**Background**

A garden brand sells through its own web shop and has its machines made under contract. It needs a battery-powered robotic lawn mower for private gardens that finds its way by satellite, without a buried wire. Owners expect it to work unattended among trees and furniture, and to be hosed clean. The brand already has a base station and a charging dock.

**Goals**

- Mow 1,000 m² on one charge: 3 hours of work at a mean of 55 W, from an 18 V battery.
- Cut a strip at least 200 mm wide, at heights from 25 to 60 mm set from the mower's own controls.
- Climb a 35% slope.
- Notice a bump from any side, and being lifted.
- Stop the blades within 2 seconds of a lift or a press of the stop control. That control must cut the power to every drive.
- Let the owner renew the blades with a plain screwdriver.

**Constraints**

- Volume: 20,000 a year.
- Size: at most 800 mm long, 550 mm wide and 330 mm high.
- Mass: at most 19 kg, with a place for one adult to carry it.
- Environment: outdoors all season in sun, rain and wet clippings; IP66.
- Safety: IEC 60335-2-107 for robotic lawn mowers.
- Dock: it supplies 21 V and 3 A through two sprung fingers. They press inward on contacts 74 mm apart, centred 82 mm above the lawn.
- Base station: it sends satellite corrections by LoRa radio. The receiver is a 50 mm puck that needs a clear view of the sky.
- Cost: about 600 dollars from the contract maker, for a shop price near 2,500 dollars.

---

Positions run x forward from the drive axle, y to the left and z up from the lawn, in millimetres.

**1. What slope and obstacles demand**

I size at the 19 kg limit.

- **Climb.** A 35% slope pulls with 19 × 9.81 × 0.33 = 62 N. Rolling resistance on grass, taken as a tenth of the load, adds 18 N. On two 250 mm wheels that is 5.0 N m each.
- **Bump.** At 0.6 m/s the mower carries ½ × 19 × 0.6² = 3.4 J into a tree.
- **Stuck.** At a peak of 8 N m a wheel, the drives push with 2 × 8 / 0.125 = 128 N.

**2. Two driven wheels at the rear**

Four driven wheels would grip better. Two more gearmotors add 1.9 kg, which takes an estimated 17 kg to the limit, and they add cost. Front drive loses weight from its wheels on a climb. I drive the rear wheels, steer by their difference in speed, and let two 90 mm casters follow.

The gearmotors lie in line with the wheels, with the battery between them. From the middle outward that is 36 of battery, 5 of gap, 106 of motor, 3 of plate and 85 of bearings and wheel: 235 a side, against 275 allowed. This fills the space between the wheels, so the cutter goes ahead of it at x 200. The chassis floor steps up from z 60 to z 108 there to give the cutter room to rise.

**3. Wheel loads stay out of the gearbox**

A 42 mm brushless planetary gearmotor gives 5 N m rated at 46 rpm, which is 0.6 m/s, and 8 N m peak. Its cross pin slides in a slot of a separate 12 mm stainless shaft, so it passes torque but no end thrust.

The shaft runs in two 6001 bearings. I assume 70% of the weight on the drive wheels and a shock factor of three: 196 N upward, with 0.8 of that, 157 N, as side grip at the tread. Where the wheel's flats begin, 9 across and 10 inboard of the tyre's middle, the moment is 157 × 125 + 196 × 10 = 21.6 N m. Divided by 131 mm³ that is 165 N/mm², against about 240 at yield. The bearing centres are only 16 apart, so the outer bearing sees about 1.7 kN of its 2.4 kN static rating. A wider span would push the wheels out.

**4. Blades that give way**

One rigid bar would pass every stone's blow to the shaft. Three small blades swing on a 190 mm plastic disc instead. The tips reach 113 from the axis, for a 226 mm cut. At 2,800 rpm a 2.5 g blade pulls on its screw with 0.0025 × 0.096 × 293² = 21 N, which an M4 shoulder screw in a brass insert carries easily.

A 75 W motor drives the disc directly. A free-turning steel skid plate keeps grass off the disc, and three 11 mm holes in it admit a screwdriver.

**5. Raising the cutter inside a sealed chassis**

The motor sits in a cup that slides on two 8 mm rods. A lead screw of 10 × 1.5 moves it from 20 to 70 mm. Its lead angle of 3 degrees is well below the friction angle, so it holds without power. The geared motor gives 0.45 N m at the screw, enough for about 200 N of lift, at a friction of 0.2 in thread and collar, against some 20 N of weight. A three-fold rubber bellows closes the gap around the cup.

If the guard meets a root, 128 N acts about 115 below the guides: 15 N m. Four webs, 23 deep, tie the guides to the cup and take about 15 N/mm² if they share it evenly, or 30 if the left guide, which fits closer, bears it alone.

**6. The whole body is the bumper**

A rigid shell with a switch strip needs switches all round and does not feel a lift. I float the shell on four posts. Each has a plunger that rises 10, a bending spring, and a ball in a rubber socket. A bump shifts the body up to 10 and leans the springs 21 degrees. That takes about 15 N a post, 60 N in all, against the 128 N that the drives can push with.

Two pegs with rubber buffers end the float: 6 free and 4 in rubber, fore and aft. Stopping 3.4 J in 4 mm means 850 N on average, and twice that at the peak if the rubber acts linearly, so about 860 N a peg. Each 14 mm peg then bends at 31 N/mm².

Hall sensors inside the lid read magnets through its wall, so sensing needs no holes.

**7. Keeping water out and radio in**

- Tub and lid meet on a 4 mm foam cord in a groove 2.8 deep, a 30% squeeze under 14 screws.
- Lip seals close the wheel and cutter shafts, O-rings the fittings, and a membrane vent levels the pressure.
- The receiver lies under a fixed plastic cover ahead of the hatch.
- The charging contacts stand under the open tail, so the mower backs into the dock.

**8. Power, stop and leads**

The pack is 5S4P, 18 V and 10 Ah. The hinged stop panel behind the hatch opens a relay that feeds all drives. Shorted windings do the braking.

Leads run in combs under the lid. Three sealed M12 connectors join body and chassis, with loops that let the body rise 200 before unplugging. The stop lead has its own key, so no other lead can close its circuit.

**Making 20,000 a year**

- **Shell, hatch and covers:** moulded ASA, for sunlight. **Skirt:** moulded PP, for knocks.
- **Tub and lid:** moulded PP-GF30 with ribbed 4 mm walls, drafted by 1 to 2 degrees. Slides form the motor ports.
- **Cup, tower, disc and bearing housings:** moulded PA6-GF30. The housings' seats are then bored in one set-up.
- **Flat steel plates:** blanked in compound dies. **Caster forks:** progressive die.
- **Cutter hub:** die cast, then broached and tapped. **Wheel shafts:** turned and milled.
- **Bellows, boots, sockets and buffers:** pressed EPDM.
- **Bought:** motors, battery, bearings, seals, switches, connectors, receiver and camera.

**Assembly and service**

1. Fit casters and drive modules to the tub.
2. Fit bellows, rods, cup with lead screw, blade guard and height tower.
3. Fit battery, retainer and main board.
4. Fill the lid with keypad, sensors and posts; plug in and screw down.
5. Fit handle, contacts, disc, skid plate and wheels.
6. Leak-test the chassis through the vent. Build the body, plug in its leads and snap it onto the four balls.
7. Try stop, lift, bump and drives.

For service the body pulls off its balls and the lid unscrews. Blades come out from below.

**Check against the brief**

- **Size:** met as drawn, 697 × 486 × 292 against 800 × 550 × 330. The new skirt brings the width to at least 2 × (235 + 10 + 4) = 498, of 550 allowed.
- **Mass:** estimated at 17 kg; to be weighed.
- **Run time:** not shown. A full new pack gives 180 Wh / 55 W = 3.3 h, but full is 5 × 4.2 = 21 V, and the charging diode takes its drop from the dock's 21 V. The charge that this leaves has to be worked out; a transistor may have to replace the diode. A pack worn to 80% gives 2.6 h. If 3 h must hold for its whole life, which the buyer has to say, it needs 3 × 55 / 0.8 = 206 Wh.
- **Area:** to be tested. The swept area is 0.226 × 0.6 × 10,800 s = 1,460 m² before overlap and turns.
- **Cut width and height:** met, 226 mm against 200, and 20 to 70 mm against 25 to 60, set by keys and motor.
- **Slope:** torque met at 17 kg, 4.4 N m needed against 5 rated. At 19 kg the 5.0 needed leaves no margin, so the motors' heat on a long climb is to be tested. Grip is to be tested, as the tyres need a friction of about 0.64.
- **Bump:** missed at the drive wheels and low at the tail, to be tested elsewhere. The wheel faces stand outside the skirt beside them. The wider front shelters them going forward, but a wheel can brush a post unfelt in a turn. In reverse, an obstacle lower than 150 mm passes under the skirt's tail. The skirt must pass outside the wheels by more than its 10 of float; 40 a side are free. Its tail needs a lower bar that clears the dock and a carrying hand, at a height to be worked out for a 35% slope.
- **Lift and 2-second stop:** missed at the tail, to be tested elsewhere. Only the front posts carry lift magnets, and the handle lifts chassis and body together, so the rear posts need magnets and sensors too, and the grip a sensor that feels its load. Each must open the drive relay. The main board's sockets and leads fill the room under the rear posts, so the places and leads of these sensors have to be worked out.
- **Stop control:** met by the relay circuit. A resistor still passes under 0.1 A, which keeps the bridges awake to brake.
- **Blade change:** met. The screws need a fresh lock at each change, and an owner who forgets thread locker may lose a blade at speed. So the screws carry a dry locking patch, and every set of blades brings three new ones. Old screws hold less, and the manual forbids using them again.
- **Carrying:** to be tested. A finger is about 20 thick, and a grip 16 deep with its top at z 128 would leave it only 15 mm above the charging contacts. So the grip is 12 deep with its top at z 133, which leaves 133 - 12 - 97 = 24. The skirt's tail stays 15 above it as the body floats. At 19 kg a hand 80 wide bends the grip by 93 × 56 = 5.2 N m, about 28 N/mm², against some 70 that PP-GF30 bears. The opening between the handle's feet is 72 wide, less than that hand, so the feet must first move apart.
- **Sun:** to be tested. The skirt's PP, the pod's PC-ABS and the PC of window and hatch inset need UV-stabilised grades, which their materials don't name yet.
- **IP66:** to be tested.
- **IEC 60335-2-107:** missed, as it also asks for a tilt sensor, which has to be added. The rest is to be tested.
- **Dock and base station:** met, contacts 74 apart at z 82; LoRa is on the main board, and its range is to be tested.
- **Cost:** not costed; the parts and tools have to be priced against the 600 dollars. Passive casters, one post design used four times, and caster bearing seats used as moulded all serve it.

The model that follows still lacks the new skirt, the wider handle, the UV-stabilised grades, the tilt sensor and the lift sensors of rear posts and grip. Release waits until these are made, and until they, the grip and the blade screws are tried.

design.py (build123d, millimetres) builds the pieces and their assembly, and ends with product, the parts list, where each made piece names the folder of its shop programs. Its other words: bodies: what moves as one, the first standing still; joins: how the copies of a body hold; joints: a tree, each at 0 in the pose drawn; stops: copies that meet at the end of a range; loops: pins that close a linkage; couples: gears, screws, belts and cables; followers: pushed along until they touch; rolls: how it runs on the floor; springs: their two ends; cables: drawn only; order: each copy with the way it comes from, and how far; show: about six seconds of the product at work; along: threaded on before the wire is fixed; slings: cloth or cord fast to two bodies; bends: pressed aside as the other moves; yearly: how many are made in a year; spec: the ratings, loads, sizes and flows of such a product; drives: what moves each axis; tools: tool points with their payload. Part 1 of 4:

FILE: design.py
"""Rear-drive robotic lawn mower: a sealed chassis with two geared wheels, two casters and a razor disc, under a floating body."""

import math
from functools import cache

from build123d import *
from build123d.topology import SkipClean


# ---------------------------------------------------------------- axes: x forward from the drive axle, y to the left, z up
WHEEL_R, WHEEL_FACE, WHEEL_W = 125, 235, 50
SWIVEL_X, SWIVEL_Y, TRAIL, CASTER_R, CASTER_W = 345, 150, 25, 45, 36
CUTTER_X, CUT_HEIGHT, CUT_TRAVEL = 200, 45, 25  # 20 to 70 mm
HINGE_X, HINGE_Z, HINGE_D, HINGE_SEAM, HATCH_OPEN = 188, 264, 4, 27, 90  # the seam is a cylinder about the hinge
LIFT, BUMP = 10, 10
STOP_HINGE, STOP_TURN, SWITCH_TRAVEL = (-58, 270), 7.5, 4.5  # x, z; the pressed button bares the hatch's rear edge to a finger

# ---------------------------------------------------------------- body
ARCH_R, FOOT_Z, TAIL_Z = 137, 47, 150
ARCH_SPREAD = 3  # the arch is that much wider to the front and the rear, where a bump takes up room
OPENING = [(-68, 79, 18), (90, 75, 500), (346, 49, 24), (351, 0, 150)]  # x, y, corner radius: the left half of the hatch opening
CROWN = [(-80, 286), (-30, 290), (20, 291), (80, 289), (150, 283), (213, 276), (280, 263), (320, 253), (360, 240)]  # x, z along the middle of the panels
PANEL_FOOT = [(-120, 273), (60, 273), (150, 266), (213, 262), (280, 249), (340, 235), (400, 235)]  # x, z of their lower edge
CROWN_FALL, PANEL_WALL, PANEL_GAP = 0.0014, 2.8, 0.8  # the crown falls by this times y squared
BUTTON, BUTTON_Z = [(-80, 92, 0), (-36, 90, 0), (-36, 70, 4), (4, 61, 10)], 284  # where the stop button parts from the hatch, at that height
BUTTON_RIBS, BUTTON_PITCH = 11, 11
INSET_X, INSET_SIZE, INSET_RIBS = 80, (12, 118), 15
FIELD, FIELD_DEEP = [(14, 66, 6), (137, 61, 6)], 1  # the sunk field of the hatch
POD_PLAN, POD_BASE, POD_LEAN, POD_WALL = [(392, 66), (495, 36)], 120, 4, 2.8  # its plan at that height
POD_TOP, POD_SLOPE, POD_CAP, CAP_BEAD = (403, 220), 7, 6, (16, 0.6)  # the bead round the cap: how far it reaches in from the plan, and its height
POD_FOOT = [(370, 198), (402, 198), (413, 160), (452, 160), (478, 131), (520, 131)]
POD_EAR, POD_EAR_Z = (425, 66), 160
POD_CUP, POD_CUP_Z = (430, 20), 204
WINDOW_Z, WINDOW_SIZE, BEZEL, PANE_SUNK, PANE = 180, (41, 48), 2, 1.2, 2  # the pane lies sunk in a chamfered bezel
NOSE_BOARD_X, NOSE_SCREWS, NOSE_BACK, NOSE_FLOOR = 478, [(13, 16), (-13, -16)], 448, 3  # the sealed housing behind it
SKIRT_FIXINGS, SKIRT_INSET = {2: 6, 7: 6, 30: 6, 48: 6, 54: 6, 66: 18}, 18  # the sections where the skirt is screwed to the shell, and each seat over the rim
CONSOLE_HIGH, CONSOLE_LOW, CONSOLE_STEP, CONSOLE_WALL = 256, 226, 170, 3  # undersides of its two floors
CONSOLE_PLAN = [(-108, 22, 12), (-72, 78, 12), (-34, 80, 3), (-30, 92, 5), (90, 89, 300), (356, 61, 20)]
CONSOLE_SCREWS = [(-20, 85), (120, 80), (235, 69), (325, 59)]
TIED_SECTIONS, TIED_SCREWS = (30, 66), CONSOLE_SCREWS[1:]  # the shell's bosses for skirt and console that carry a bump are tied to its wall by ribs
TIE_EDGE, TIE_HIGH, TIE_T, TIE_SPREAD = [(5, 1), (45, 8)], 34, 2.5, 45  # such a rib's free edge from the boss's axis and seat, a height and its thickness there, and its angle
COVER_SCREWS = [(240, 42, 252), (318, 32, 236)]  # x, y and the height of the seat
HATCH_REST, EAR_Y, CHEEK_Y, CHEEK_W, HINGE_PIN = (30, 60), 46, 50, 10.8, 12
STOP_X, STOP_POST_Y, STOP_LEG_X, ANTENNA_X = -34, 44, -2, 285
CONSOLE_RIBS, CONSOLE_CLIPS, SCREW_SEAT = (-14, 8), [(20, 70), (100, 70), (275, 45)], 2.2
CONSOLE_DRAINS, ANTENNA_HOLE_X, LEAD_D = [(-62, 29), (344, 34)], 326, 4
# Three sensors read the body's float fore and aft, sideways and round; each magnet stands aside of its sensor
BUMP_SENSORS, BUMP_MAGNETS, BUMP_BOSS = [(-14, 30), (-14, -30), (282, 0)], [(-6, 38, 222), (-6, -38, 222), (282, 11, 173)], 8
# Two pegs on the lid end the float. Their rubber buffers stand in diamond holes of the console, so that no mix of shift and yaw moves a wheel arch by more than BUMP
PEGS, PEG_D, BUFFER_D, BUFFER_Z, COLLAR = [(228, CONSOLE_LOW), (-80, CONSOLE_HIGH)], 14, 24, (-10, 12), 6  # x and floor; the buffer's ends and the hole's collar, from that floor
FLOAT_FREE = (6, 4.2)  # the way fore and aft, and sideways, until a buffer is met

# ---------------------------------------------------------------- wheels
TYRE_R, TYRE_LIP_R, RIM_R, LUGS, LUG_ROOT, LUG_TIP = 112, 97, 100, 20, 8, 3
SPOKES, SPOKE_ANGLE, SPOKE_R, SPOKE_W, SPOKE_FLARE = 6, 51, 86, (31, 27), 5  # widths at the hub and at the tip
RING_R, CAP_R, CAP_BACK = (90.4, 96.6), 37, -10
CAP_SPIGOT, CAP_CATCH, CAP_LUGS = 28.4, -14, 4
HUB_FLATS, HUB_CORNERS, HUB_Z = 22, 25, (-35, -20)  # the steel hexagon that drives the wheel
WHEEL_SEAT, WHEEL_BACK, TRIM_BACK, RIM_BACK = -16.5, -38, -33, -46.5  # under the nut, and behind spokes, trim and rim, from the tyre's face

# ---------------------------------------------------------------- chassis
WALL, DRAFT, SHUT_OFF = 4, 1, 3.5  # an edge where the halves of a mould shut on each other leans by SHUT_OFF
COVE, PANEL_COVE, ROOT = WALL / 2, 1.5, 1  # inside radii: between walls of 4, between walls of 3, and at the roots of ribs and bosses
TUB_PLAN = [(-112, 112, 20), (-84, 140, 20), (72, 140, 20), (100, 118, 20), (324, 118, 20), (360, 82, 20)]
RIM_Z, RIM_T, RIM_W, LOW_FLOOR, HIGH_FLOOR, STEP_X, STEP_COVE = 160, 6, 8.5, 60, 108, 70, 3
CORD_D, GROOVE_W, GROOVE_DEEP, SPRUE_X = 4, 5.4, 2.8, 40
LID_SCREWS = [(-125, 48), (-107, 135), (-66, 153), (62, 153), (125, 131), (255, 131), (373, 50)]
LID_EAR = 14
HANDLE_SCREWS, HANDLE_Z, GRIP_X = [(-125, 48), (-141, 76)], 133, (-163, -145)  # the grip lies more than a bump inside the skirt's tail
DOME_PLAN = [(-106, 106, 16), (-80, 133, 16), (62, 133, 16), (84, 62, 16), (252, 56, 30)]
DOME_Z, PLINTH_Z, PLINTH_X, PLINTH_W = 216, 250, (14, 157), 104
POSTS = [(-58, 97, DOME_Z), (285, 88, RIM_Z + WALL)]  # x, y, and the deck that it stands on
POST_SCREW_X, SENSOR_SCREW, WELL_DEEP, BEND_Z, BALL_Z, SENSOR_Z = 17, 15, 22, 22, 50, -28
COIL_WIRE, COIL_R, COIL_PITCH, COIL_TURNS, COIL_Z, THREAD_R = 2.2, 5.8, 2.8, 8.5, 10.1, 5.42  # a post's bending spring; two turns at each end screw onto a moulded thread
SPIGOT_Z, HEAD_FLANGE = (16, 28), (8, 35, 37)  # the tips of the two threads; radius, foot and top of the head's flange
POST_CAP_T, POST_NECK_R, POST_BEAD = 3, 9, (9.8, 6, 8)  # the cap's flange and neck; radius, foot and top of the bead that keeps the boot on
BOOT_FOLDS, BOOT_R, BOOT_WALL, BOOT_STRETCH, BOOT_LIP = 5, (8.6, 12.9), 1.9, 0.4, (6, 1.2)  # the folds' inner radii and their wall along the radius; the lip's inner radius and thickness
BALL_R, BALL_FLAT = 6, 5  # the gate's scar lies on a flat that far over the ball's middle, clear of the socket
KEEPER_Z, KEEPER_T, KEEPER_SCREW_X, KEEPER_HOLE, SOCKET_Z = 45, 1.9, 18, 15, 46.2  # a steel keeper clamps each socket's flange to the mouth of its tube
RING_GROOVE = 1.15  # for O-rings of 1.5
BODY_PLUGS, VENT, ROCKER_X, ROCKER_D, ROCKER_PANEL = [(322, 28), (322, 0), (322, -28)], (20, 95), 37, 23, 2.3  # stop switch, nose and antenna
COMBS, COMB_Z = (140, 240), 152  # ribs under the lid that grip its leads
COMB_NOTCHES = [(86, LEAD_D), (76, LEAD_D), (-76, LEAD_D), (96, 2.5), (-96, 2.5), (-86, 2.5)]  # y and width: the body's three leads, the two lift sensors and the front bump sensor
DISPLAY_X, KEYS_X, KEY_PITCH, KEYPAD_SCREWS, KEYPAD_Z = 120, 78, 16, [(62, 32), (99.5, 32), (140, 38)], 237.5
KEY_MAT, DISPLAY_HIGH, DISPLAY_GAP, KEYPAD_SQUEEZE = (36, 54), 4, 1.4, 0.55  # 2 mm foam lies in the gap; the mat's rim is squeezed by that much at each face
BATTERY, BATTERY_X = (110, 72, 82), -4
RETAINER_Z, RETAINER_SCREWS = 148.2, [(-85, 52), (72, 56)]  # beside the main board, which lifts out with the retainer
BOARD_X, BOARD_Z, BOARD_SIZE, BOARD_SCREWS, BOARD_T = -13, 157, (130, 210), [(-59, 99), (59, 99), (-59, 26), (59, 26)], 1.6
DOCK_X, DOCK_Z, HOLDER, HOLDER_SCREW_Y = -110.2, 82, (73, 30, 44), 46  # the mower backs into its dock: the contacts stand on the tub's rear wall, under the open tail
STRIP_Y, STRIP_WIRE_Y, STRIP_T = 25, 13, 0.61
# drive module, from the seat of its housing outward
DRIVE_Y, PORT, HOUSING_SCREWS, PLATE_SCREWS, PLATE_T = 150, (72, 46), (43, 17), (27, 9), 2.66
GEARBOX_D, GEARBOX_L, MOTOR_L, GEARBOX_PCD = 42, 54, 52, 35
DRIVE_BEARINGS, DRIVE_SEAL, FLATS_Z, FLATS, SHAFT_END = (14, 30), 41, (50, 68.5), 9, 80.5
SHAFT_D, SHAFT_LAND, PIN_Z, PIN_SLOT = 12.01, 11.94, 5.5, 3.2  # the bearings' seat, and the seal's land that they pass freely; the gearmotor's pin slides into a slot
GASKET_T, GASKET_GAP = 4, 2.7  # closed-cell foam, squeezed by a third
HOUSING_BORES = (27.92, 29.92)  # for two 6001 bearings, and for a shaft seal of 30
# casters
SWIVEL_Z, FORK_T, FORK_W, CROWN_SPACER = 106, 3.04, 44, 6
FORK_Z = SWIVEL_Z - CROWN_SPACER - FORK_T
# cutter, from the plane of the blades upward
BLADES, BLADE_R, BLADE, BLADE_EYE, DISC_R, HUB_SCREW_R, SKID_SCREW_R, SKID_T = 3, 85, (35, 18, 0.61), 7, 95, 24, 23, 1.9
CUP_FLOOR, CUP_TOP, CUP_R, CUTTER_PCD, GUARD_R, GUARD_PLATE = 30, 137, 37, 44, 121, (30, 77)  # the steel plate that backs the guard: bore and diameter
CUTTER_SHAFT, HUB_SEAT, HUB_FOOT, SKID_Z, SKID_BORE = (12, 10), 21.5, 4, -5, 26  # the motor's shaft steps down at the hub's seat; the skid turns on a 6200 bearing
WELL_R, WELL_Z, WELL_SCREW_R, WELL_SCREWS, RING_T = 57, 125, 66, (6, 30), 1.9  # so many screws, from that angle
SCREW_X, ROD_Y, ROD_FOOT, TOWER_Z, TOWER_FOOT, TOWER_SCREWS = 127, 26, 122, 209, 122, [(90, 54), (122, 54)]
ROD_END, ROD_L = 110.5, 100  # the rods are shut in between the tub and the tower
CUP_GUIDE = ROD_FOOT + CUT_TRAVEL - CUT_HEIGHT  # the foot of the cup's guides
CUP_BORES = [(ROD_Y, 8.2), (-ROD_Y, 8.5)]  # y and diameter: the left one guides, the wider right one stops the cup turning
CUP_WEBS, CUP_WEB_DEEP = (ROD_Y - 5, ROD_Y + 5), 24  # two webs tie each guide to the cup, for when the guard runs into a root or a stone
MODULE, PINION, GEAR, GEAR_Z, LEAD = 1, 18, 45, 215.5, 1.5
HEIGHT_MOTOR_X, HOME = SCREW_X - MODULE * (PINION + GEAR) / 2, (118, 35)
# sockets of the main board, from its middle: x, y, turn. Leads share a kind of plug only where they share its pin-out
MOTOR_PLUGS = [(0, 74, 0), (0, -74, 180), (54, 0, -90)]  # left wheel, right wheel, cutter
POWER_PLUGS = [(-55, -12, 90), (-55, 14, 90), (-55, -68, 0)]  # battery, main switch, dock
VH_PITCH, VH_HOLE = 3.96, 1.7
SIGNAL_PLUGS = [(57, -50, 90), (57, 52, 90), (38, -77, 0), (38, 77, 0)]  # height motor, keypad, nose, antenna
SENSOR_PLUGS = [(-42, 77, 0), (-38, -92, 0), (57, 68, 90), (57, -68, 90), (57, 36, 90), (57, -84, 90),  # two rear bumps, two lifts, the height and the front bump
                (57, 84, 90), (-58, -38, 90)]  # the stop switch, and the battery's thermistor

ADD, CUT = Mode.ADD, Mode.SUBTRACT


# ---------------------------------------------------------------- features that many pieces share
def both(spots):
    """Each place and its mirror image on the right."""
    return [(x, side * y, *rest) for x, y, *rest in spots for side in (1, -1)]


def pattern(spots, feature):
    return [Pos(spot) * feature for spot in spots]


def around(radius, count, start=0):
    return [(radius * math.cos(a := math.radians(start + k * 360 / count)), radius * math.sin(a)) for k in range(count)]


def outline(corners, grow=0):
    """A face from its corners (x, y, radius), clockwise, grown all round."""
    points, edges = [Vector(x, y) for x, y, _ in corners], []
    for a, b, c, (*_, radius) in zip([points[-1], *points], points, [*points[1:], points[0]], corners):
        u, v = (b - a).normalized(), (c - b).normalized()
        m, n, turn = Vector(-u.Y, u.X), Vector(-v.Y, v.X), math.atan2(-u.cross(v).Z, u.dot(v))
        b += (m + n) * (grow / (1 + m.dot(n)))
        radius = radius and max(radius + math.copysign(1, turn) * grow, 1)
        back = radius * math.tan(abs(turn) / 2)
        edges.append([b - u * back, b + (v - u).normalized() * (math.hypot(radius, back) - radius), b + v * back] if radius else [b])
    lines = [Edge.make_line(p[-1], q[0]) for p, q in zip(edges, [*edges[1:], edges[0]])]
    return Face(Wire([*lines, *(Edge.make_three_point_arc(*e) for e in edges if len(e) == 3)]))


def plan(half, grow=0):
    """The same from the corners of its left half, tail first."""
    return outline([*half, *((x, -y, r) for x, y, r in half[::-1] if y)], grow)


def oblong(length, width, radius, x=0, grow=0):
    return plan([(x - length / 2, width / 2, radius), (x + length / 2, width / 2, radius)], grow)


def slot(length, width):
    a, r = (length - width) / 2, width / 2
    return Face(Wire([Edge.make_line((-a, -r), (a, -r)), Edge.make_three_point_arc((a, -r), (a + r, 0), (a, r)), Edge.make_line((a, r), (-a, r)), Edge.make_three_point_arc((-a, r), (-a - r, 0), (-a, -r))]))


def prism(face, z0, z1, draft=DRAFT):
    """The face at z0, drawn up or down to z1; it narrows on the way by the draft."""
    solid = Solid.extrude(face, (0, 0, abs(z1 - z0)))
    if draft:
        solid = solid.draft([side for side in solid.faces() if abs(side.normal_at().Z) < 0.5], Plane.XY, draft)
    return Pos(0, 0, z0) * (solid if z1 > z0 else solid.mirror(Plane.XY))


def turned(*points):
    """A solid about z from its half section (radius, z)."""
    return Solid.revolve(Face(Wire.make_polygon([(r, 0, z) for r, z in points])), 360, Axis.Z)


def pin(d, z0, z1, draft=0):
    """Diameter d at z1; it grows toward z0 by the draft."""
    return turned((0, z0), (d / 2 + abs(z1 - z0) * math.tan(math.radians(draft)), z0), (d / 2, z1), (0, z1))


def tube(bore, d, z0, z1):
    return turned((bore / 2, z0), (d / 2, z0), (d / 2, z1), (bore / 2, z1))


def pilot(screw, mouth, floor):
    """The cored hole of a thread-forming screw, with its lead-in."""
    r, way = 0.39 * screw, math.copysign(1, floor - mouth)
    return turned((0, mouth), (r + 0.5, mouth), (r, mouth + way * 0.7), (r - 0.01 * abs(floor - mouth), floor), (0, floor))


def rib(a, b, z0, z1, thick=2.4):
    """A drafted rib from a to b, rooted at z0."""
    a, b = Vector(*a), Vector(*b)
    return Pos((a + b) / 2) * Rot(0, 0, math.degrees(math.atan2((b - a).Y, (b - a).X))) * prism(oblong((b - a).length, thick, 0), z0, z1, 0.6)


def lug(a, b, width, z0, z1):
    """A round-ended plate from a to b."""
    return Pos((a + b) / 2) * Rot(0, 0, math.degrees(math.atan2((b - a).Y, (b - a).X))) * prism(slot((b - a).length + width, width), z0, z1)


def block(x0, x1, y0, y1, z0, z1):
    return Solid.make_box(x1 - x0, y1 - y0, z1 - z0, Plane((x0, y0, z0)))


def under(line, reach=400):
    """All that lies under a line of (x, z) points, right across."""
    return Solid.extrude(Face(Wire.make_polygon([(x, -reach, z) for x, z in [*line, (line[-1][0], -100), (line[0][0], -100)]])), (0, 2 * reach, 0))


def sealed_hole(thread, z):
    """A hole through a wall whose face lies at z, with the seat of the O-ring under its fitting."""
    return [pin(thread + 0.2, z - WALL, z), pin(thread + 3.9, z - RING_GROOVE, z)]


def hexagon(flats, z0, z1, draft=0):
    return prism(Face(Wire.make_polygon(around(flats / math.sqrt(3), 6))), z0, z1, draft)


def notch(x, y, width, z0, z1):
    """A notch across a rib: it grips a cable whose middle lies at z0, and opens toward z1."""
    return Pos(x, y) * prism(oblong(10, width + 0.1, 0), z1, z0 - math.copysign(width / 2, z1 - z0), 2)


def across(solid, x, y, z):
    """A feature that was drawn along z, laid along y."""
    return Pos(x, y, z) * Rot(-90, 0, 0) * solid


def filleted(solid, radius, which):
    return solid.fillet(radius, [edge for edge in solid.edges() if which(edge)])


def radial(point):
    return math.hypot(point.X, point.Y)


def sharp_edges(part, where=lambda p: True, way=1):
    """The edges at which two faces meet in a sharp outside corner; where picks them by their middle."""
    sides, sharp = {}, []
    for face in part.faces():
        for edge in face.edges():
            sides.setdefault(edge, []).append((face, edge))
    for (face, edge), (other, _) in (pair for pair in sides.values() if len(pair) == 2):
        if where(p := edge @ 0.5):
            m, n = face.normal_at(p), other.normal_at(p)
            sharp += [edge] * (m.get_angle(n) > 45 and way * m.cross(n).dot(edge % 0.5) > 0)
    return sharp


def inside_corners(part, where=lambda p: True):
    return sharp_edges(part, where, -1)


# ---------------------------------------------------------------- the sculpted body
# Rows run round the left half, from the middle of the tail to the middle of the nose. Each gives a point on these lines:
#   under the hatch,  edge of the spine, valley,          crest,           crease,          rim
SHELL_ROWS = [
    ((-40, 0, 283), (-88, 0, 282), (-112, 0, 273), (-130, 0, 265), (-143, 0, 257), (-150, 0, 234)),  # the tail
    ((-40, 28, 283), (-88, 45, 282), (-110, 52, 273), (-128, 58, 265), (-141, 62, 257), (-148, 64, 234)),
    ((-38, 48, 282), (-86, 82, 281), (-104, 100, 268), (-118, 118, 262), (-130, 126, 258), (-139, 131, 234)),
    ((-34, 58, 281), (-70, 99, 281), (-84, 124, 265), (-98, 152, 270), (-107, 167, 264), (-117, 178, 246)),
    ((-26, 62, 281), (-48, 99, 281), (-56, 128, 267), (-66, 166, 283), (-72, 194, 279), (-78, 207, 265)),
    ((-12, 63, 281), (-20, 96, 281), (-22, 128, 267), (-24, 168, 292), (-26, 202, 287), (-28, 215, 274)),
    ((20, 63, 281), (20, 93, 280), (20, 126, 265), (20, 168, 292), (20, 202, 286), (20, 216, 273)),
    ((60, 61, 279), (60, 90, 278), (60, 122, 262), (62, 166, 285), (62, 199, 277), (62, 214, 259)),
    ((92, 59, 277), (92, 88, 275), (92, 117, 259), (97, 160, 270), (98, 190, 262), (101, 208, 236)),
    ((125, 57, 274), (125, 84, 271), (125, 111, 255), (128, 148, 258), (129, 175, 257), (129, 193, 233)),
    ((160, 55, 271), (160, 81, 267), (160, 106, 251), (160, 134, 254), (158, 158, 255), (156, 175, 231)),
    ((185, 53, 269), (185, 79, 264), (184, 103, 247), (182, 128, 249), (182, 146, 252), (182, 163, 229)),
    ((200, 52, 267), (200, 78, 262), (199, 102, 245), (198, 127, 243), (198, 145, 238), (192, 161, 217)),
    ((215, 51, 265), (216, 76, 260), (216, 100, 242), (216, 131, 237), (210, 154, 206), (196, 167, 184)),
    ((235, 49, 262), (238, 74, 257), (240, 98, 237), (243, 138, 233), (235, 175, 187), (223, 188, 165)),
    ((260, 47, 258), (270, 71, 251), (275, 95, 230), (283, 148, 234), (273, 192, 180), (266, 204, 158)),
    ((285, 44, 253), (305, 68, 245), (318, 89, 219), (332, 152, 230), (328, 200, 176), (324, 210, 154)),
    ((302, 41, 249), (340, 65, 238), (360, 81, 206), (386, 145, 218), (388, 190, 175), (390, 200, 149)),
    ((314, 36, 247), (372, 62, 231), (405, 73, 190), (434, 127, 200), (441, 160, 175), (446, 171, 143)),
    ((320, 30, 246), (394, 59, 226), (435, 65, 174), (459, 106, 181), (469, 131, 173), (475, 138, 137)),
    ((322, 25, 246), (406, 54, 223), (450, 60, 166), (468, 93, 172), (477, 114, 170), (486, 119, 133)),
    ((324, 20, 246), (414, 44, 221), (472, 48, 153), (485, 67, 147), (492, 83, 131), (498, 88, 94)),
    ((325, 14, 246), (418, 32, 220), (481, 39, 148), (491, 55, 140), (496, 68, 127), (502, 73, 92)),
    ((326, 7, 246), (420, 16, 220), (486, 20, 146), (497, 28, 138), (503, 35, 125), (508, 37, 91)),
    ((326, 0, 246), (421, 0, 220), (488, 0, 146), (499, 0, 138), (505, 0, 125), (510, 0, 91)),
]
SHELL_BLENDS = (7, 13, 45, 5)  # how far the spine, valley, crest and crease are rounded to each side
# The skirt hangs from the same rim: (out, down) to the foot of its band, then  flank, root of the bumper, edge of the bumper, foot
SKIRT_ROWS = [
    ((5, 8), (-163, 0, 200), (-165, 0, 180), (-176, 0, 165), (-179, 0, 40)),  # the tail, which is the rear bumper
    ((5, 8), (-162, 65, 200), (-164, 66, 180), (-176, 68, 165), (-179, 68, 40)),
    ((5, 8), (-150, 134, 195), (-152, 135, 174), (-162, 138, 160), (-165, 140, 40)),
    ((5, 8), (-124, 184, 200), (-126, 186, 160), (-127, 187, 140), (-129, 190, 40)),
    ((5, 8), (-82, 214, 210), (-83, 216, 150), (-83, 217, 120), (-84, 220, 40)),
    ((5, 8), (-28, 223, 215), (-28, 225, 130), (-28, 226, 100), (-28, 228, 40)),
    ((5, 8), (20, 224, 215), (20, 226, 120), (20, 227, 95), (20, 229, 40)),
    ((5, 8), (64, 222, 212), (66, 224, 115), (66, 225, 95), (66, 227, 40)),
    ((5, 8), (108, 220, 205), (112, 222, 112), (114, 223, 95), (114, 225, 40)),
    ((5, 8), (137, 212, 191), (146, 220, 100), (148, 224, 88), (148, 226, 40)),
    ((7, 4), (166, 180, 176), (166, 190, 100), (174, 226, 76), (174, 230, 40)),
    ((11, 14), (178, 182, 167), (180, 186, 94), (202, 231, 72), (202, 235, 40)),
    ((3, 8), (180, 185, 166), (201, 198, 87), (230, 236, 70), (230, 239, 40)),
    ((4, 1), (189, 186, 157), (232, 217, 86), (257, 239, 69), (257, 241, 40)),
    ((5, 9), (225, 203, 143), (268, 223, 113), (286, 239, 106), (286, 242, 40)),
    ((5, 12), (274, 216, 140), (295, 224, 120), (308, 240, 105), (308, 243, 40)),
    ((5, 12), (328, 221, 136), (342, 225, 118), (353, 240, 104), (353, 243, 40)),
    ((5, 12), (396, 210, 131), (405, 208, 114), (416, 220, 101), (417, 223, 40)),
    ((5, 10), (455, 179, 125), (456, 178, 109), (466, 185, 97), (470, 188, 40)),
    ((7, 9), (484, 144, 120), (481, 150, 106), (489, 159, 93), (498, 149, 40)),
    ((5, 7), (494, 124, 118), (492, 131, 96), (497, 143, 84), (507, 127, 40)),
    ((5, 6), (506, 93, 78), (499, 115, 72), (499, 117, 64), (501, 115, 40)),
    ((6, 8), (511, 75, 75), (508, 94, 66), (508, 97, 58), (509, 98, 40)),
    ((6, 8), (517, 38, 75), (517, 44, 66), (518, 45, 57), (519, 46, 40)),
    ((6, 8), (518, 0, 75), (519, 0, 66), (520, 0, 57), (521, 0, 40)),
]
SKIRT_BLENDS = (6, 3, 14, 6, 5)
SHELL_WALL, SKIRT_WALL, SEAM, LEDGE = 3.8, 3.8, 1.5, 26.5
STEPS = 3  # sections from row to row
UP = Vector(0, 0, 1)


def flip(p):
    return Vector(p.X, -p.Y, p.Z)


def faired(line):
    """Even steps on the cubic B-spline of a line's points, square to the middle plane at both ends."""
    p = [Vector(q) for q in line]
    p = [flip(p[1]), *p, flip(p[-2]), flip(p[-3])]
    out = []
    for i in range((len(line) - 1) * STEPS + 1):
        k, t = i // STEPS, i % STEPS / STEPS
        out.append((p[k] * (1 - t) ** 3 + p[k + 1] * (3 * t**3 - 6 * t * t + 4) + p[k + 2] * (3 * (t + t * t - t**3) + 1) + p[k + 3] * t**3) / 6)
    return out


def blended(corners, blends):
    """The poles of a curve that follows a polygon and rounds its corners."""
    out = [corners[0]]
    for a, b, c, blend in zip(corners, corners[1:], corners[2:], blends):
        p, q = (b + (e - b) * (blend / math.hypot(blend / 0.4, (e - b).length)) for e in (a, c))
        out += [(out[-1] + p) / 2, p, b, q]
    return [*out, (out[-1] + corners[-1]) / 2, corners[-1]]


def normals(grid):
    """At each pole, the step outward that moves the faces round it by one millimetre."""
    rows = [[flip(p) for p in grid[1]], *grid, [flip(p) for p in grid[-2]]]
    out = []
    for a, b, c in zip(rows, rows[1:], rows[2:]):
        legs = [(q - p).normalized() for p, q in zip(b, b[1:])]
        runs = [(r - q).normalized() + (q - p).normalized() for p, q, r in zip(a, b, c)]
        sides = [[run.cross(leg).normalized() for leg in pair] for run, pair in zip(runs, zip([legs[0], *legs], [*legs, legs[-1]]))]
        out.append([(m + n) / (1 + m.dot(n)) for m, n in sides])
    return out


def level(n):
    return Vector(n.X, n.Y, 0).normalized()


def inside_of(grid, wall):
    """The same surface a wall further in; its lower edge stays level with the outer one."""
    return [[row[0] - ns[0] * wall + (row[1] - row[0]).normalized() * 0.6, *(p - n * wall for p, n in zip(row[1:-1], ns[1:])), row[-1] - level(ns[-1]) * (wall / math.hypot(ns[-1].X, ns[-1].Y))] for row, ns in zip(grid, normals(grid))]


@cache
def shell_grid():
    return [blended(row, SHELL_BLENDS) for row in zip(*map(faired, zip(*SHELL_ROWS)))]


@cache
def skirt_grid():
    rim = [row[-1] for row in shell_grid()]
    outs = [level(ns[-1]) for ns in normals(shell_grid())]
    runs = [b - a for a, b in zip([flip(rim[1]), *rim], [*rim[1:], flip(rim[-2])])]
    bands = faired([(row[0][0], 0, row[0][1]) for row in SKIRT_ROWS])
    lower = zip(*map(faired, zip(*(row[1:] for row in SKIRT_ROWS))))
    grid = []
    for p, out, run, band, rest in zip(rim, outs, runs, bands, lower):
        up = run.cross(out).normalized()
        p = p - up * SEAM
        grid.append(blended([p - out * LEDGE, p + out * 1.5, p + out * (band.X + 1.5) - up * band.Z, *rest], SKIRT_BLENDS))
    return grid


def band_groove(poles):
    """The bottom of the groove that runs round the skirt's band."""
    out = (poles[2] - poles[0]).normalized()
    return poles[6] - out * (0.6 * (poles[6] - poles[4]).dot(out))  # it is open upward


def strips(poles, grooved):
    """A section as straights and blends."""
    edges, start = [], poles[0]
    for k in range(2, len(poles) - 2, 4):
        corners = [start, band_groove(poles), poles[k]] if grooved and k == 6 else [start, poles[k]]
        edges += [*map(Edge.make_line, corners, corners[1:]), Edge.make_bezier(*poles[k : k + 3])]
        start = poles[k + 2]
    return [*edges, Edge.make_line(start, poles[-1])]


def chamfered(poles, blends):
    """The same as straights alone, for the inside: one or more lie along each blend."""
    points = [poles[0]]
    for k, blend in zip(range(2, len(poles) - 2, 4), blends):
        (a, b, c), count = poles[k : k + 3], 2 + blend // 14
        points += [a * (1 - s) * (1 - t) + b * (s + t - 2 * s * t) + c * s * t for s, t in ((i / count, (i + 1) / count) for i in range(count))]
    return [Edge.make_line(p, q) for p, q in zip(points, [*points[1:], poles[-1]])]


@cache
def wall_of(grid, wall):
    """A wall of even thickness behind a grid's surface: the left half lofted, and mirrored."""
    blends = (SHELL_BLENDS if grid is shell_grid else SKIRT_BLENDS)[::-1]
    sections = [Wire([*strips(a, grid is skirt_grid), Edge.make_line(a[-1], b[-1]), *chamfered(b[::-1], blends), Edge.make_line(b[0], a[0])]) for a, b in zip(grid(), inside_of(grid(), wall))]
    half = Shell.make_loft(sections).faces()
    return Solid(Shell([*half, *(face.mirror(Plane.XZ) for face in half)])).fix()


@cache
def skirt_fixings():
    """x, y and the height of each seat where the skirt meets a boss of the shell, and how far it lies over the rim."""
    spots = [(shell_grid()[k][-1] - level(normals(shell_grid())[k][-1]) * SKIRT_INSET, rise) for k, rise in SKIRT_FIXINGS.items()]
    return both([(round(p.X), round(p.Y), round(p.Z) + rise, rise) for p, rise in spots])


def console_top(x):
    return (CONSOLE_HIGH if x < CONSOLE_STEP else CONSOLE_LOW) + CONSOLE_WALL


def ties(out):
    """Two ribs in a V about that outward direction, for a boss whose seat lies at z = 0."""
    (_, foot), (reach, _) = TIE_EDGE
    tie = rib((2.4, 0), (reach, 0), TIE_HIGH, foot, TIE_T) - under(TIE_EDGE)
    return [Rot(0, 0, math.degrees(math.atan2(out.Y, out.X)) + turn) * tie for turn in (TIE_SPREAD, -TIE_SPREAD)]


@cache
def shell_bosses():
    """Screw bosses with their ribs, and post sockets, each ending in the middle of the shell's wall."""
    boss = lambda d, screw, z: Pos(0, 0, z) * turned((0.39 * screw + 0.5, 0), (d / 2, 0), (d / 2 + 0.7, 70), (0.39 * screw - 0.7, 70), (0.39 * screw, 0.7))
    skirt_ties = [ties(normals(shell_grid())[k][-1]) if k in TIED_SECTIONS else [] for k in SKIRT_FIXINGS]
    stems = [Pos(x, y, z) * (boss(7.6, 4.2, 0) + ribs) for (x, y, z, _), ribs in zip(skirt_fixings()[::2], skirt_ties)]
    stems += [Pos(x, y, console_top(x)) * (boss(6.8, 3.5, 0) + (ties(Vector(0, 1)) if (x, y) in TIED_SCREWS else [])) for x, y in CONSOLE_SCREWS]
    stems += [Pos(x, y) * boss(6.8, 3.5, POD_EAR_Z + 3) for x, y in both([POD_EAR])]
    stems += [Pos(x, y, z + SOCKET_Z) * turned((8.8, 0), (10.6, 0), (11, 40), (8, 40), (8.7, 0.6)) for x, y, z in both(POSTS)]
    stems += [Pos(x + dx, y) * boss(6.8, 3.5, z + KEEPER_Z) for x, y, z in both(POSTS) for dx in (KEEPER_SCREW_X, -KEEPER_SCREW_X)]
    foot = lambda solid: min(corner.Z for corner in solid.vertices())
    stems = [stem for stem in stems if stem.center().Y > 0]
    left = [part for part in Compound(stems).cut(wall_of(shell_grid, SHELL_WALL / 2)).solids() if any(abs(foot(part) - foot(stem)) < 0.001 for stem in stems)]
    return [*left, *(part.mirror(Plane.XZ) for part in left)]


def pod_hull(grow=0, top=None):
    """The pod's leaning walls, to the given distance over its sloping top."""
    hull = prism(plan([(x, y, 0) for x, y in POD_PLAN], grow), POD_BASE, 240, POD_LEAN)
    hull = filleted(hull, 8 + grow, lambda e: e.bounding_box().size.Z > 50)
    return hull if top is None else hull & pod_deck(top)


def pod_deck(lift):
    return Pos(POD_TOP[0], 0, POD_TOP[1]) * Rot(0, POD_SLOPE, 0) * block(-100, 200, -100, 100, -200, lift)


def shell_openings():
    return [prism(plan(OPENING, 1.3), 215, 300), pod_hull(0.4)]


def make_shell():
    with BuildPart() as shell:
        add(wall_of(shell_grid, SHELL_WALL))
        split(bisect_by=Plane.XZ, keep=Keep.BOTTOM)
        add([boss for boss in shell_bosses() if boss.center().Y > 0])
        mirror(about=Plane.XZ)
        add(shell_openings(), mode=CUT)
    return shell.part


def skirt_foot(arch=ARCH_R):
    """What lies under the skirt's lower edge: the tail, the wheel arch and the level foot."""
    wide = arch + ARCH_SPREAD
    rear = (-math.sqrt(wide**2 - (TAIL_Z - WHEEL_R) ** 2), TAIL_Z)
    front = (wide * math.cos(math.radians(3)), WHEEL_R + wide * math.sin(math.radians(3)))
    with BuildPart() as foot:
        with BuildSketch(Plane.XZ):
            with BuildLine():
                Polyline(front, (wide + 3, FOOT_Z), (700, FOOT_Z), (700, -50), (-400, -50), (-400, TAIL_Z), rear)
                ThreePointArc(rear, (0, WHEEL_R + arch), front)
            make_face()
        extrude(amount=400, both=True)
    return foot.part


def skirt_cups():
    """The cups on the skirt's ledge that take the screws, and their holes."""
    cups = [Pos(x, y, z) * turned((0, 0), (6.6, 0), (7.3, -3.5 - rise), (0, -3.5 - rise)) for x, y, z, rise in skirt_fixings()]
    holes = [Pos(x, y, z) * turned((0, 0), (2.3, 0), (2.4, -3), (4.3, -3), (4.6, -10 - rise), (0, -10 - rise)) for x, y, z, rise in skirt_fixings()]
    return cups, holes


def make_skirt():
    cups, holes = skirt_cups()
    foot = skirt_foot()
    with BuildPart() as skirt:
        add(wall_of(skirt_grid, SKIRT_WALL))
        add(cups)
        add([foot, *holes], mode=CUT)
    return skirt.part


@cache
def crown(sink=0):
    """All that lies under the curved top of the hatch, or so far below it."""
    spine = Edge.make_spline([(x, 0, z - sink) for x, z in CROWN])
    start, fall = spine @ 0, CROWN_FALL * 100**2
    ends = [start + Vector(0, y, -fall) for y in (-100, 100)]
    arch = [Edge.make_bezier(ends[0], start + Vector(0, 0, fall), ends[1]), *Wire.make_polygon([ends[1], ends[1] - UP * 120, ends[0] - UP * 120, ends[0]], close=False).edges()]
    return Solid.make_loft([Pos(spine @ (k / 11) - start) * Wire(arch) for k in range(12)])


def panel_room(wall):
    return prism(plan(OPENING, -PANEL_GAP + 0.7 - wall), 220, 300) & crown(wall)


@cache
def panel():
    """Stop button, hatch and top cover as one hollow cap with a rounded edge."""
    outer = prism(plan(OPENING, -PANEL_GAP + 0.6), 225, 300) & crown()
    outer = outer.fillet(3.5, outer.faces().sort_by(SortBy.AREA)[-2:].sort_by(Axis.Z)[-1].edges())
    room = panel_room(PANEL_WALL)
    return outer - room.fillet(PANEL_WALL / 2, sharp_edges(room, lambda p: p.Z > 225)) - under(PANEL_FOOT)


def button_seam(grow, z0, z1):
    """A leaning flank of the seam between hatch and button, drawn from z0 to z1; at the seam's height it lies so far outside it."""
    return prism(plan(BUTTON, grow + abs(z0 - BUTTON_Z) * math.tan(math.radians(SHUT_OFF))), z0, z1, SHUT_OFF)


def hatch_ends():
    """What lies ahead of the hatch's front edge, and behind its rear one."""
    nose = HINGE_X + HINGE_SEAM
    return [under([(nose + 1.5, 250), (nose - 7, 300), (400, 300)]), button_seam(PANEL_GAP, 300, 255)]


def hatch_swing():
    """The room in which the hatch's front edge turns down."""
    return across(pin(2 * HINGE_SEAM + 1.2, -110, 110), HINGE_X, 0, HINGE_Z)


def button_outline():
    return Pos(-1.2, 0) * button_seam(-0.3, 255, 300)  # set back, as its top swings forward


def inset_plan(grow=0):
    return oblong(*INSET_SIZE, 4, INSET_X, grow)


def make_hatch():
    with BuildPart() as hatch:
        add(panel())
        add(hatch_ends(), mode=CUT)
        add((prism(plan(FIELD, 3), 300, 270) & crown(PANEL_WALL / 2)) - crown(PANEL_WALL + FIELD_DEEP))
        add(prism(plan(FIELD), 300, 270) - crown(FIELD_DEEP), mode=CUT)
        add(prism(inset_plan(0.7), 300, 270) - crown(FIELD_DEEP + 0.6), mode=CUT)
        for side in (1, -1):  # hinge ears
            add(Pos(0, side * EAR_Y) * prism(oblong(14, 3.6, 0, HINGE_X - 1), 285, HINGE_Z - 5, 0.7) & crown(PANEL_WALL / 2))
        for x, y in both([HATCH_REST]):  # feet that hold the magnets of the catch
            add(Pos(x, y) * pin(9.6, 292, CONSOLE_HIGH + 14, 1) & crown(PANEL_WALL / 2))
            add(Pos(x, y) * turned((0, 270), (3.08, 270), (3.05, 273), (2.4, 273), (2.3, 282), (0, 282)), mode=CUT)
        add(across(pin(HINGE_D + 0.3, -80, 80), HINGE_X, 0, HINGE_Z), mode=CUT)
    return hatch.part


def inset_top():
    """The ribbed bar, running on down through the hatch."""
    pockets = [Pos(0, (k - (INSET_RIBS - 1) / 2) * 7.4) * prism(oblong(8, 5, 0, INSET_X), 300, 270, 0) for k in range(INSET_RIBS)]
    return (prism(inset_plan(), 270, 300) & crown(-1.2)) - (Compound(pockets) - crown(-0.2))


def make_hatch_inset():
    with BuildPart() as inset:
        add(inset_top())
        add(crown(FIELD_DEEP + 0.5), mode=CUT)
    return inset.part


def make_top_cover():
    with BuildPart() as cover:
        add(panel() & block(HINGE_X + 14, 400, -100, 100, 200, 320))
        add(hatch_swing(), mode=CUT)
        for x, y, z in both(COVER_SCREWS):
            add(Pos(x, y) * (pin(6.8, 285, z, 0.6) - pilot(3.5, z, 286)) & crown(PANEL_WALL / 2))
    return cover.part


def make_stop_button():
    floor, (x, z) = console_top(STOP_X), STOP_HINGE
    with BuildPart() as button:
        add(panel() & button_outline())
        grooves = [block(-59, -6, y - 2, y + 2, 270, 300) for y in ((k - (BUTTON_RIBS - 1) / 2) * BUTTON_PITCH for k in range(BUTTON_RIBS))]
        add(Compound(grooves) - crown(0.9), mode=CUT)
        for side in (1, -1):  # hinge ears, and posts that carry the springs and end the way up
            add(Pos(0, side * EAR_Y) * prism(oblong(11, 3.6, 0, x + 1), 290, z - 5, 0.7) & crown(PANEL_WALL / 2))
            at = Pos(STOP_X, side * STOP_POST_Y)
            add([at * Rot(0, 0, turn) * rib((3, 0), (8.5, 0), 292, floor + WELL_DEEP - 3, 1.8) & crown(PANEL_WALL / 2) for turn in (0, 90, 180, 270)])
            add(at * (pin(7.2, 295, CONSOLE_HIGH, 0.6) - pilot(3.5, CONSOLE_HIGH, 296)) & crown(PANEL_WALL / 2))
        add(across(pin(HINGE_D + 0.3, -60, 60), x, 0, z), mode=CUT)
        landing = Pos(x, 0, z) * Rot(0, -STOP_TURN, 0) * block(0, 100, -80, 80, -40, floor - z)
        add((rib((STOP_LEG_X, -54), (STOP_LEG_X, 54), 292, floor, 2.2) & crown(PANEL_WALL / 2)) - landing)  # the leg that ends the way down
        for turn in (0, 90):  # the cross that works the switch
            add(Pos(STOP_X, 0) * Rot(0, 0, turn) * rib((-5, 0), (5, 0), 292, floor + 16, 2) & crown(PANEL_WALL / 2))
    return button.part


def console_floor(lift):
    step = CONSOLE_STEP + lift * 0.85
    floor = under([(-120, CONSOLE_HIGH + lift), (step - 4, CONSOLE_HIGH + lift), (step + 2, CONSOLE_LOW + lift), (400, CONSOLE_LOW + lift)])
    floor = floor.fillet(PANEL_COVE + CONSOLE_WALL - lift, inside_corners(floor))
    return floor.fillet(PANEL_COVE + lift, sharp_edges(floor, lambda p: abs(p.X - step) < 10 and abs(p.Y) < 1))


def float_hole(grow):
    """A diamond whose flanks meet the buffer; its corners stay clear of it."""
    a, b = FLOAT_FREE
    size = 1 + BUFFER_D / 2 * math.hypot(a, b) / (a * b)
    return plan([(-a * size, 0, 6), (0, b * size, 6), (a * size, 0, 6)], grow)


def make_console():
    high, low, cheeks = console_top(0), console_top(300), both([(HINGE_X, CHEEK_Y), (HINGE_X, 2 * EAR_Y - CHEEK_Y)])
    with BuildPart() as console:
        add((prism(plan(CONSOLE_PLAN), CONSOLE_LOW, 262, 1.5) & console_floor(CONSOLE_WALL)) - console_floor(0))
        add(prism(oblong(PLINTH_X[1] - PLINTH_X[0] - 4, 92, 8, sum(PLINTH_X) / 2 - 2), 262, 250, 3), mode=CUT)
        with Locations(*both([HATCH_REST])):
            add(turned((0, high), (5, high), (4.8, CONSOLE_HIGH + 14), (3.08, CONSOLE_HIGH + 14), (3.05, CONSOLE_HIGH + 11), (2.4, CONSOLE_HIGH + 11), (2.3, high + 0.1), (0, high + 0.1)))
        add([rib((CONSOLE_STEP - 3, y), (HINGE_X - 4, y), low - 1, CONSOLE_HIGH - 3) - console_floor(1.5) for _, y in cheeks])
        with Locations(*((STOP_HINGE[0], y) for _, y in cheeks)):  # the forks of the stop button
            add(prism(oblong(CHEEK_W, 4, 0), high, STOP_HINGE[1] + 4.5, 0.6))
        add([rib((x, -72), (x, 72), high - 1, high + 11, 2.2) for x in CONSOLE_RIBS])
        with Locations(*((x, 0, floor) for x, floor in PEGS)):
            add([prism(float_hole(2.8), 0, end) for end in (COLLAR, -COLLAR)])
            add([prism(float_hole(0.1), end, 0) for end in (COLLAR, -COLLAR)], mode=CUT)
        add([Pos(x, y) * pin(12.6, low - 1, z, 1.5) for x, y, z in both(COVER_SCREWS)])
        add([Pos(x, y) * pin(11.6, console_top(x) - CONSOLE_WALL + 1, z, 0.6) for x, y, z in BUMP_MAGNETS])
        fillet(inside_corners(console.part, lambda p: abs(p.X - HATCH_REST[0]) > 10), ROOT)
        with Locations(*cheeks):  # a fork for each ear; the open hatch leans on the outer cheeks
            add(prism(oblong(CHEEK_W, 4, 0), low, HINGE_Z + 4, 0.6))
        add([across(pin(HINGE_D, -60, 60), x, 0, z) for x, z in ((HINGE_X, HINGE_Z), STOP_HINGE)], mode=CUT)
        with Locations(*both([(STOP_X, STOP_POST_Y)])):
            add(pin(12.8, high, high + 2, 1))
            add(Pos(-0.6, 0) * prism(slot(9.8, 8), high + 2, CONSOLE_HIGH), mode=CUT)
        for x, y, z in BUMP_MAGNETS:
            floor = console_top(x) - CONSOLE_WALL
            add(Pos(x, y) * turned((0, z), (4.1, z), (4.05, z + 5), (3.6, z + 5), (3.6 - (floor - z) / 100, floor), (0, floor)), mode=CUT)
        for x, y in CONSOLE_CLIPS:  # they hold the stop switch's lead
            z = console_top(x) - CONSOLE_WALL
            add(rib((x, y - 4.5), (x, y + 4.5), z + 1, z - 7) - notch(x, y, LEAD_D, z - 3, z - 7))
        with Locations((STOP_X, 0)):
            add(pin(12.2, CONSOLE_HIGH, high), mode=CUT)
        with Locations((ANTENNA_X, 0)):
            add(turned((25.3, low), (27.5, low), (27.3, low + 3), (25.4, low + 3)))
        for x, y, z in both(COVER_SCREWS):
            add([Pos(x, y) * pin(8, CONSOLE_LOW, z - SCREW_SEAT, 1.5), Pos(x, y) * pin(4, CONSOLE_LOW, z)], mode=CUT)
        with Locations(*((x, y, console_top(x)) for x, y in both(CONSOLE_SCREWS))):
            add([pin(4, -CONSOLE_WALL, 0), pin(7.2, -CONSOLE_WALL, -SCREW_SEAT)], mode=CUT)
        with Locations((ANTENNA_HOLE_X, 0), *both(CONSOLE_DRAINS)):
            add(pin(8, 220, 262), mode=CUT)
    return console.part


def pod_front(sink):
    """All that lies behind the pod's face, or so far behind it."""
    return Pos(POD_PLAN[1][0], 0, POD_BASE) * Rot(0, -POD_LEAN, 0) * block(-100, -sink, -100, 100, -50, 150)


def window_prism(grow, x0=498, x1=480, draft=1.5):
    """The window's outline, drawn along x; it narrows from x0 to x1."""
    return Pos(0, 0, WINDOW_Z) * Rot(0, 90, 0) * prism(oblong(*WINDOW_SIZE[::-1], 7, 0, grow), x0, x1, draft)


def pod_opening():
    """The window's hole with its chamfer."""
    face = Pos(POD_PLAN[1][0] - (WINDOW_Z - POD_BASE) * math.tan(math.radians(POD_LEAN)), 0, WINDOW_Z) * Rot(0, 90 - POD_LEAN, 0)
    return window_prism(0.4) + face * prism(oblong(*WINDOW_SIZE[::-1], 7, 0, BEZEL + 1), 1, -BEZEL - 0.4, 45)


def make_pod():
    with BuildPart() as pod:
        hull = pod_hull(0, 0)
        add(hull.fillet(2, hull.faces().sort_by(Axis.Z)[-1].edges()))
        add([pod_hull(-POD_WALL, -POD_WALL), under(POD_FOOT)], mode=CUT)
        fillet(inside_corners(pod.part, lambda p: p.Z > POD_CUP_Z), PANEL_COVE)
        add(pod_opening(), mode=CUT)
        for x, y in both([POD_EAR]):
            add(Pos(x, y - math.copysign(5, y)) * Rot(0, 0, 90) * prism(oblong(22, 13, 4), POD_EAR_Z, POD_EAR_Z + 3) - pod_hull(-POD_WALL / 2))
            add(Pos(x, y) * pin(4, 150, 170), mode=CUT)
        for x, y in both([POD_CUP]):
            add(Pos(x, y) * pin(12.6, 230, POD_CUP_Z - 2.5, 2) & pod_deck(-1))
            add(Pos(x, y) * turned((0, 195), (2, 195), (2, POD_CUP_Z), (4, POD_CUP_Z), (4.8, 230), (0, 230)), mode=CUT)
        fillet(inside_corners(pod.part, lambda p: p.Z > POD_CUP_Z + 1), ROOT)
    return pod.part


def make_pod_cap():
    with BuildPart() as cap:
        hull = pod_hull(-2, POD_CAP)
        add(hull.fillet(4.5, hull.faces().sort_by(Axis.Z)[-1].edges()))
        add([pod_deck(0), pod_hull(-5, POD_CAP - 2.8)], mode=CUT)
        add(prism(plan([(x, y, CAP_BEAD[0] + 3) for x, y in POD_PLAN], -CAP_BEAD[0]), 240, 200) - pod_deck(POD_CAP - CAP_BEAD[1]), mode=CUT)
        for x, y in both([POD_CUP]):
            add(Pos(x, y) * (pin(6.8, 230, POD_CUP_Z, 0.6) - pilot(3.5, POD_CUP_Z, 231)) & pod_deck(POD_CAP - 1))
    return cap.part


def make_window():
    with BuildPart() as window:
        pane = (window_prism(0.3, 480, 498) & pod_front(PANE_SUNK)) - pod_front(POD_WALL + 1)
        add(pane.fillet(1, pane.faces().sort_by(SortBy.AREA)[-2:].sort_by(Axis.X)[-1].edges()))
        add((window_prism(2.2, 480, 498) & pod_front(POD_WALL)) - pod_front(POD_WALL + PANE))  # the flange behind the bezel
        add((window_prism(0, 490, 480) & pod_front(POD_WALL + 1)) - pod_front(POD_WALL + PANE + 1.2))  # the tongue that places the housing
        add((window_prism(-1.2, 480, 498) & pod_front(PANE_SUNK + PANE)), mode=CUT)
        for y, z in NOSE_SCREWS:
            add(Pos(0, y, WINDOW_Z + z) * Rot(0, 90, 0) * (pin(5.2, 500, NOSE_BOARD_X, 0.6) - pilot(2.9, NOSE_BOARD_X, 501)) & pod_front(PANE_SUNK + 1))
    return window.part


def nose_gland():
    """The place of the gland on the housing's back, in line with the board's plug; z points to the rear."""
    return Pos(NOSE_BACK, 0, WINDOW_Z + NOSE_PLUG[1]) * Rot(0, -90, 0)

def make_nose_housing():  # welded to the window's flange all round, it seals the camera and its board
    with BuildPart() as housing:
        add(window_prism(2.1, 490, NOSE_BACK, 1) & pod_front(POD_WALL + PANE))
        fillet(housing.faces().sort_by(Axis.X)[0].edges(), NOSE_FLOOR)
        add(window_prism(0.1, 490, NOSE_BACK + NOSE_FLOOR, 1), mode=CUT)
        fillet(inside_corners(housing.part), PANEL_COVE)
        add([nose_gland() * hole for hole in sealed_hole(12, 0)], mode=CUT)
    return housing.part


# ---------------------------------------------------------------- drive wheels: z along the axle, 0 at the tyre's outer face
def spoke(grow, top=0):
    """A flared spoke along x, so much larger than its white frame."""
    flare = -WHEEL_BACK * math.tan(math.radians(SPOKE_FLARE)) - 1
    sides = plan([(20, SPOKE_W[0] / 2 + 2 + flare, 0), (SPOKE_R + 16, SPOKE_W[1] / 2 - 1 + flare, 0)], grow)
    return prism(sides, WHEEL_BACK, 0, SPOKE_FLARE) & spoke_top(top)


def spoke_top(lift):
    return under([(0, -10 + lift), (CAP_R, -10 + lift), (SPOKE_R + 14, -2.5 + lift)], 50)


def spoke_slot(grow):
    return prism(plan([(CAP_R + 0.6, 10, 0), (SPOKE_R - 6, 8, 3)], grow), -16, 0)


def dish(grow=0):
    """The room inside the wheel's dished rim."""
    return turned((0, 1), (87 + grow, 1), (86.5 + grow, -4), (80 + grow, -29), (74 + grow, -31), (69 + grow, WHEEL_BACK - 0.1), (0, WHEEL_BACK - 0.1))


def double_d(d, flats, z0, z1):
    return pin(d, z0, z1) & block(-d, d, -flats / 2, flats / 2, min(z0, z1), max(z0, z1))


def lug_window():
    return prism(oblong(3.6, 9.6, 0, CAP_SPIGOT - 0.4), -20.5, CAP_CATCH, 3)


def make_wheel():
    rim = [(69, WHEEL_BACK), (74, -31), (80, -29), (86.5, -4), (87, -1.2), (90.2, -1.2), (90.3, -3.5), (RIM_R - 0.4, -3.5), (RIM_R, RIM_BACK), (RIM_R - 3.4, RIM_BACK),
           (RIM_R - 4.2, -7), (89.3, -7), (82.7, -31.7), (76, -34), (73.2, WHEEL_BACK)]
    hub = [(0, WHEEL_SEAT), (29.3, WHEEL_SEAT), (29.4, -12.6), (34, -12.6), (36, WHEEL_BACK), (33, WHEEL_BACK), (31.4, -20), (22, -20), (21.6, -45), (19.4, -45), (19, -20), (0, -20)]
    drum = turned((0, 0), (32, 0), (32, -12.6), (34.5, WHEEL_BACK - 1), (0, WHEEL_BACK - 1))
    channel = (spoke(-2.6, -2.6).fuse(spoke_slot(-0.2) & spoke_top(-0.8)) & dish(1.2)) - drum
    hollow = (spoke(-5.6, -5.6) & pin(184, WHEEL_BACK, 0)) - pin(61, 0, WHEEL_BACK, 1.5)
    hollow = filleted(hollow.solid(), PANEL_COVE, lambda e: (e @ 0.5).Z > WHEEL_BACK + 1 and (abs((e @ 0.5).Y) > 2 or (e @ 0.5).X < CAP_R - 2))
    with BuildPart() as wheel:
        add([turned(*rim), turned(*hub)], rotation=(0, 0, 180 / SPOKES))
        fillet(wheel.edges().filter_by(GeomType.CIRCLE).filter_by_position(Axis.Z, -35, -28), 2.5)  # the steps of the dish
        fillet(inside_corners(wheel.part, lambda p: -21 < p.Z < -5 and abs(p.Z - WHEEL_SEAT) > 1 and radial(p) > 20), PANEL_COVE + 0.3)
        with PolarLocations(0, SPOKES), SkipClean():
            add(channel)
        fillet(inside_corners(wheel.part, lambda p: p.Z < -5 and radial(p) > SPOKE_R - 4 or p.Z < -21), PANEL_COVE)  # the roots of the spokes
        with PolarLocations(0, SPOKES):
            add(hollow, mode=CUT)
        add(hexagon(HUB_FLATS + 6.6, HUB_Z[1], HUB_Z[0] + 0.5, 0.6) - hexagon(HUB_FLATS + 0.4, HUB_Z[0], HUB_Z[1], 0.55))
        with PolarLocations(0, SPOKES):
            add(rib((14.5, 0), (20.5, 0), -19.5, -33, 2.2))
        with PolarLocations(0, 2 * SPOKES, 90 / SPOKES):  # webs between the dish and the rim
            add(rib((80, 0), (RIM_R - 2, 0), -6, -28) - dish(1.5))
        fillet(inside_corners(wheel.part, lambda p: p.Z < -5 and radial(p) > 80 or p.Z < -16 and 14 < radial(p) < 30), ROOT)
        add(pin(12.2, HUB_Z[1], 0), mode=CUT)
        with PolarLocations(0, CAP_LUGS):  # lugs that hold the cap, each over a window
            add(block(CAP_SPIGOT, CAP_SPIGOT + 2, -4, 4, CAP_CATCH, -12.6))
            add(lug_window(), mode=CUT)
    return wheel.part


def hub_bore(z0, z1):
    return double_d(12, FLATS + 0.08, z0, z1)


def make_wheel_hub():
    with BuildPart() as hub:
        add(hexagon(HUB_FLATS, *HUB_Z) & pin(HUB_CORNERS, *HUB_Z))
        add(hub_bore(*HUB_Z), mode=CUT)
    return hub.part


def make_tyre():
    half = -WHEEL_W / 2
    lug = plan([(TYRE_R - 2, LUG_ROOT / 2 + 0.4, 0), (WHEEL_R, LUG_TIP / 2, 0.8)])
    with BuildPart() as tyre:
        add(turned((TYRE_LIP_R, -3.5), (TYRE_LIP_R + 0.2, 0), (TYRE_R - 1.5, 0), (TYRE_R - 0.4, -1.2), (TYRE_R, half), (TYRE_R - 0.4, 1.2 - WHEEL_W), (TYRE_R - 1.5, -WHEEL_W),
                   (RIM_R - 1.4, -WHEEL_W), (RIM_R - 1.6, RIM_BACK), (RIM_R, RIM_BACK), (RIM_R - 0.4, -3.5)))
        with PolarLocations(0, LUGS, 2):
            add(prism(lug, half, -1.3, 0.8))
        with PolarLocations(0, LUGS, 2 + 180 / LUGS):
            add(prism(lug, half, 1.3 - WHEEL_W, 0.8))
        with PolarLocations(0, 2 * LUGS, 2):  # a cushion pocket under each lug, cored from the inner side
            add(prism(oblong(3.2, 13, 1.1, TYRE_R - 5.7), -WHEEL_W, -4.5, 0.55), mode=CUT)
    return tyre.part


def make_spoke_trim():
    frame = spoke(0) - under([(0, TRIM_BACK), (69.6, TRIM_BACK), (71, -30.3), (77.4, -28.4), (83.7, -7.2), (83.6, 1), (120, 1)], 50)
    with BuildPart() as trim:
        add(turned((0, TRIM_BACK), (38.4, TRIM_BACK), (36.5, -10), (0, -10)))
        with PolarLocations(0, SPOKES):
            add(frame)
            add([spoke(-2.4, -2.6), spoke_slot(0)], mode=CUT)
        add(turned((0, 0), (30.6, 0), (30, -12.6), (34.3, -12.6), (36.4, WHEEL_BACK - 1), (0, WHEEL_BACK - 1)), mode=CUT)
    return trim.part


def make_rim_ring():
    with BuildPart() as band:
        add(turned((RING_R[0], -3.5), (RING_R[1], -3.5), (RING_R[1] - 0.1, -0.3), (RING_R[0] + 0.1, -0.3)))
        fillet(band.edges().filter_by(GeomType.CIRCLE).group_by(Axis.Z)[-1], 1.2)
    return band.part


def cap_eye():
    """Its lower edge is a ramp, so that the cap can be prised off."""
    r, z = CAP_SPIGOT, CAP_CATCH - 0.1
    return Pos(0, 4.4) * Rot(90, 0, 0) * prism(outline([(r - 2.5, z, 0), (r - 2.5, z + 1.7, 0), (70, z + 1.7, 0), (70, z - 1, 0), (r + 1, z - 1, 0), (r, z, 0)]), 0, 8.8, 0)
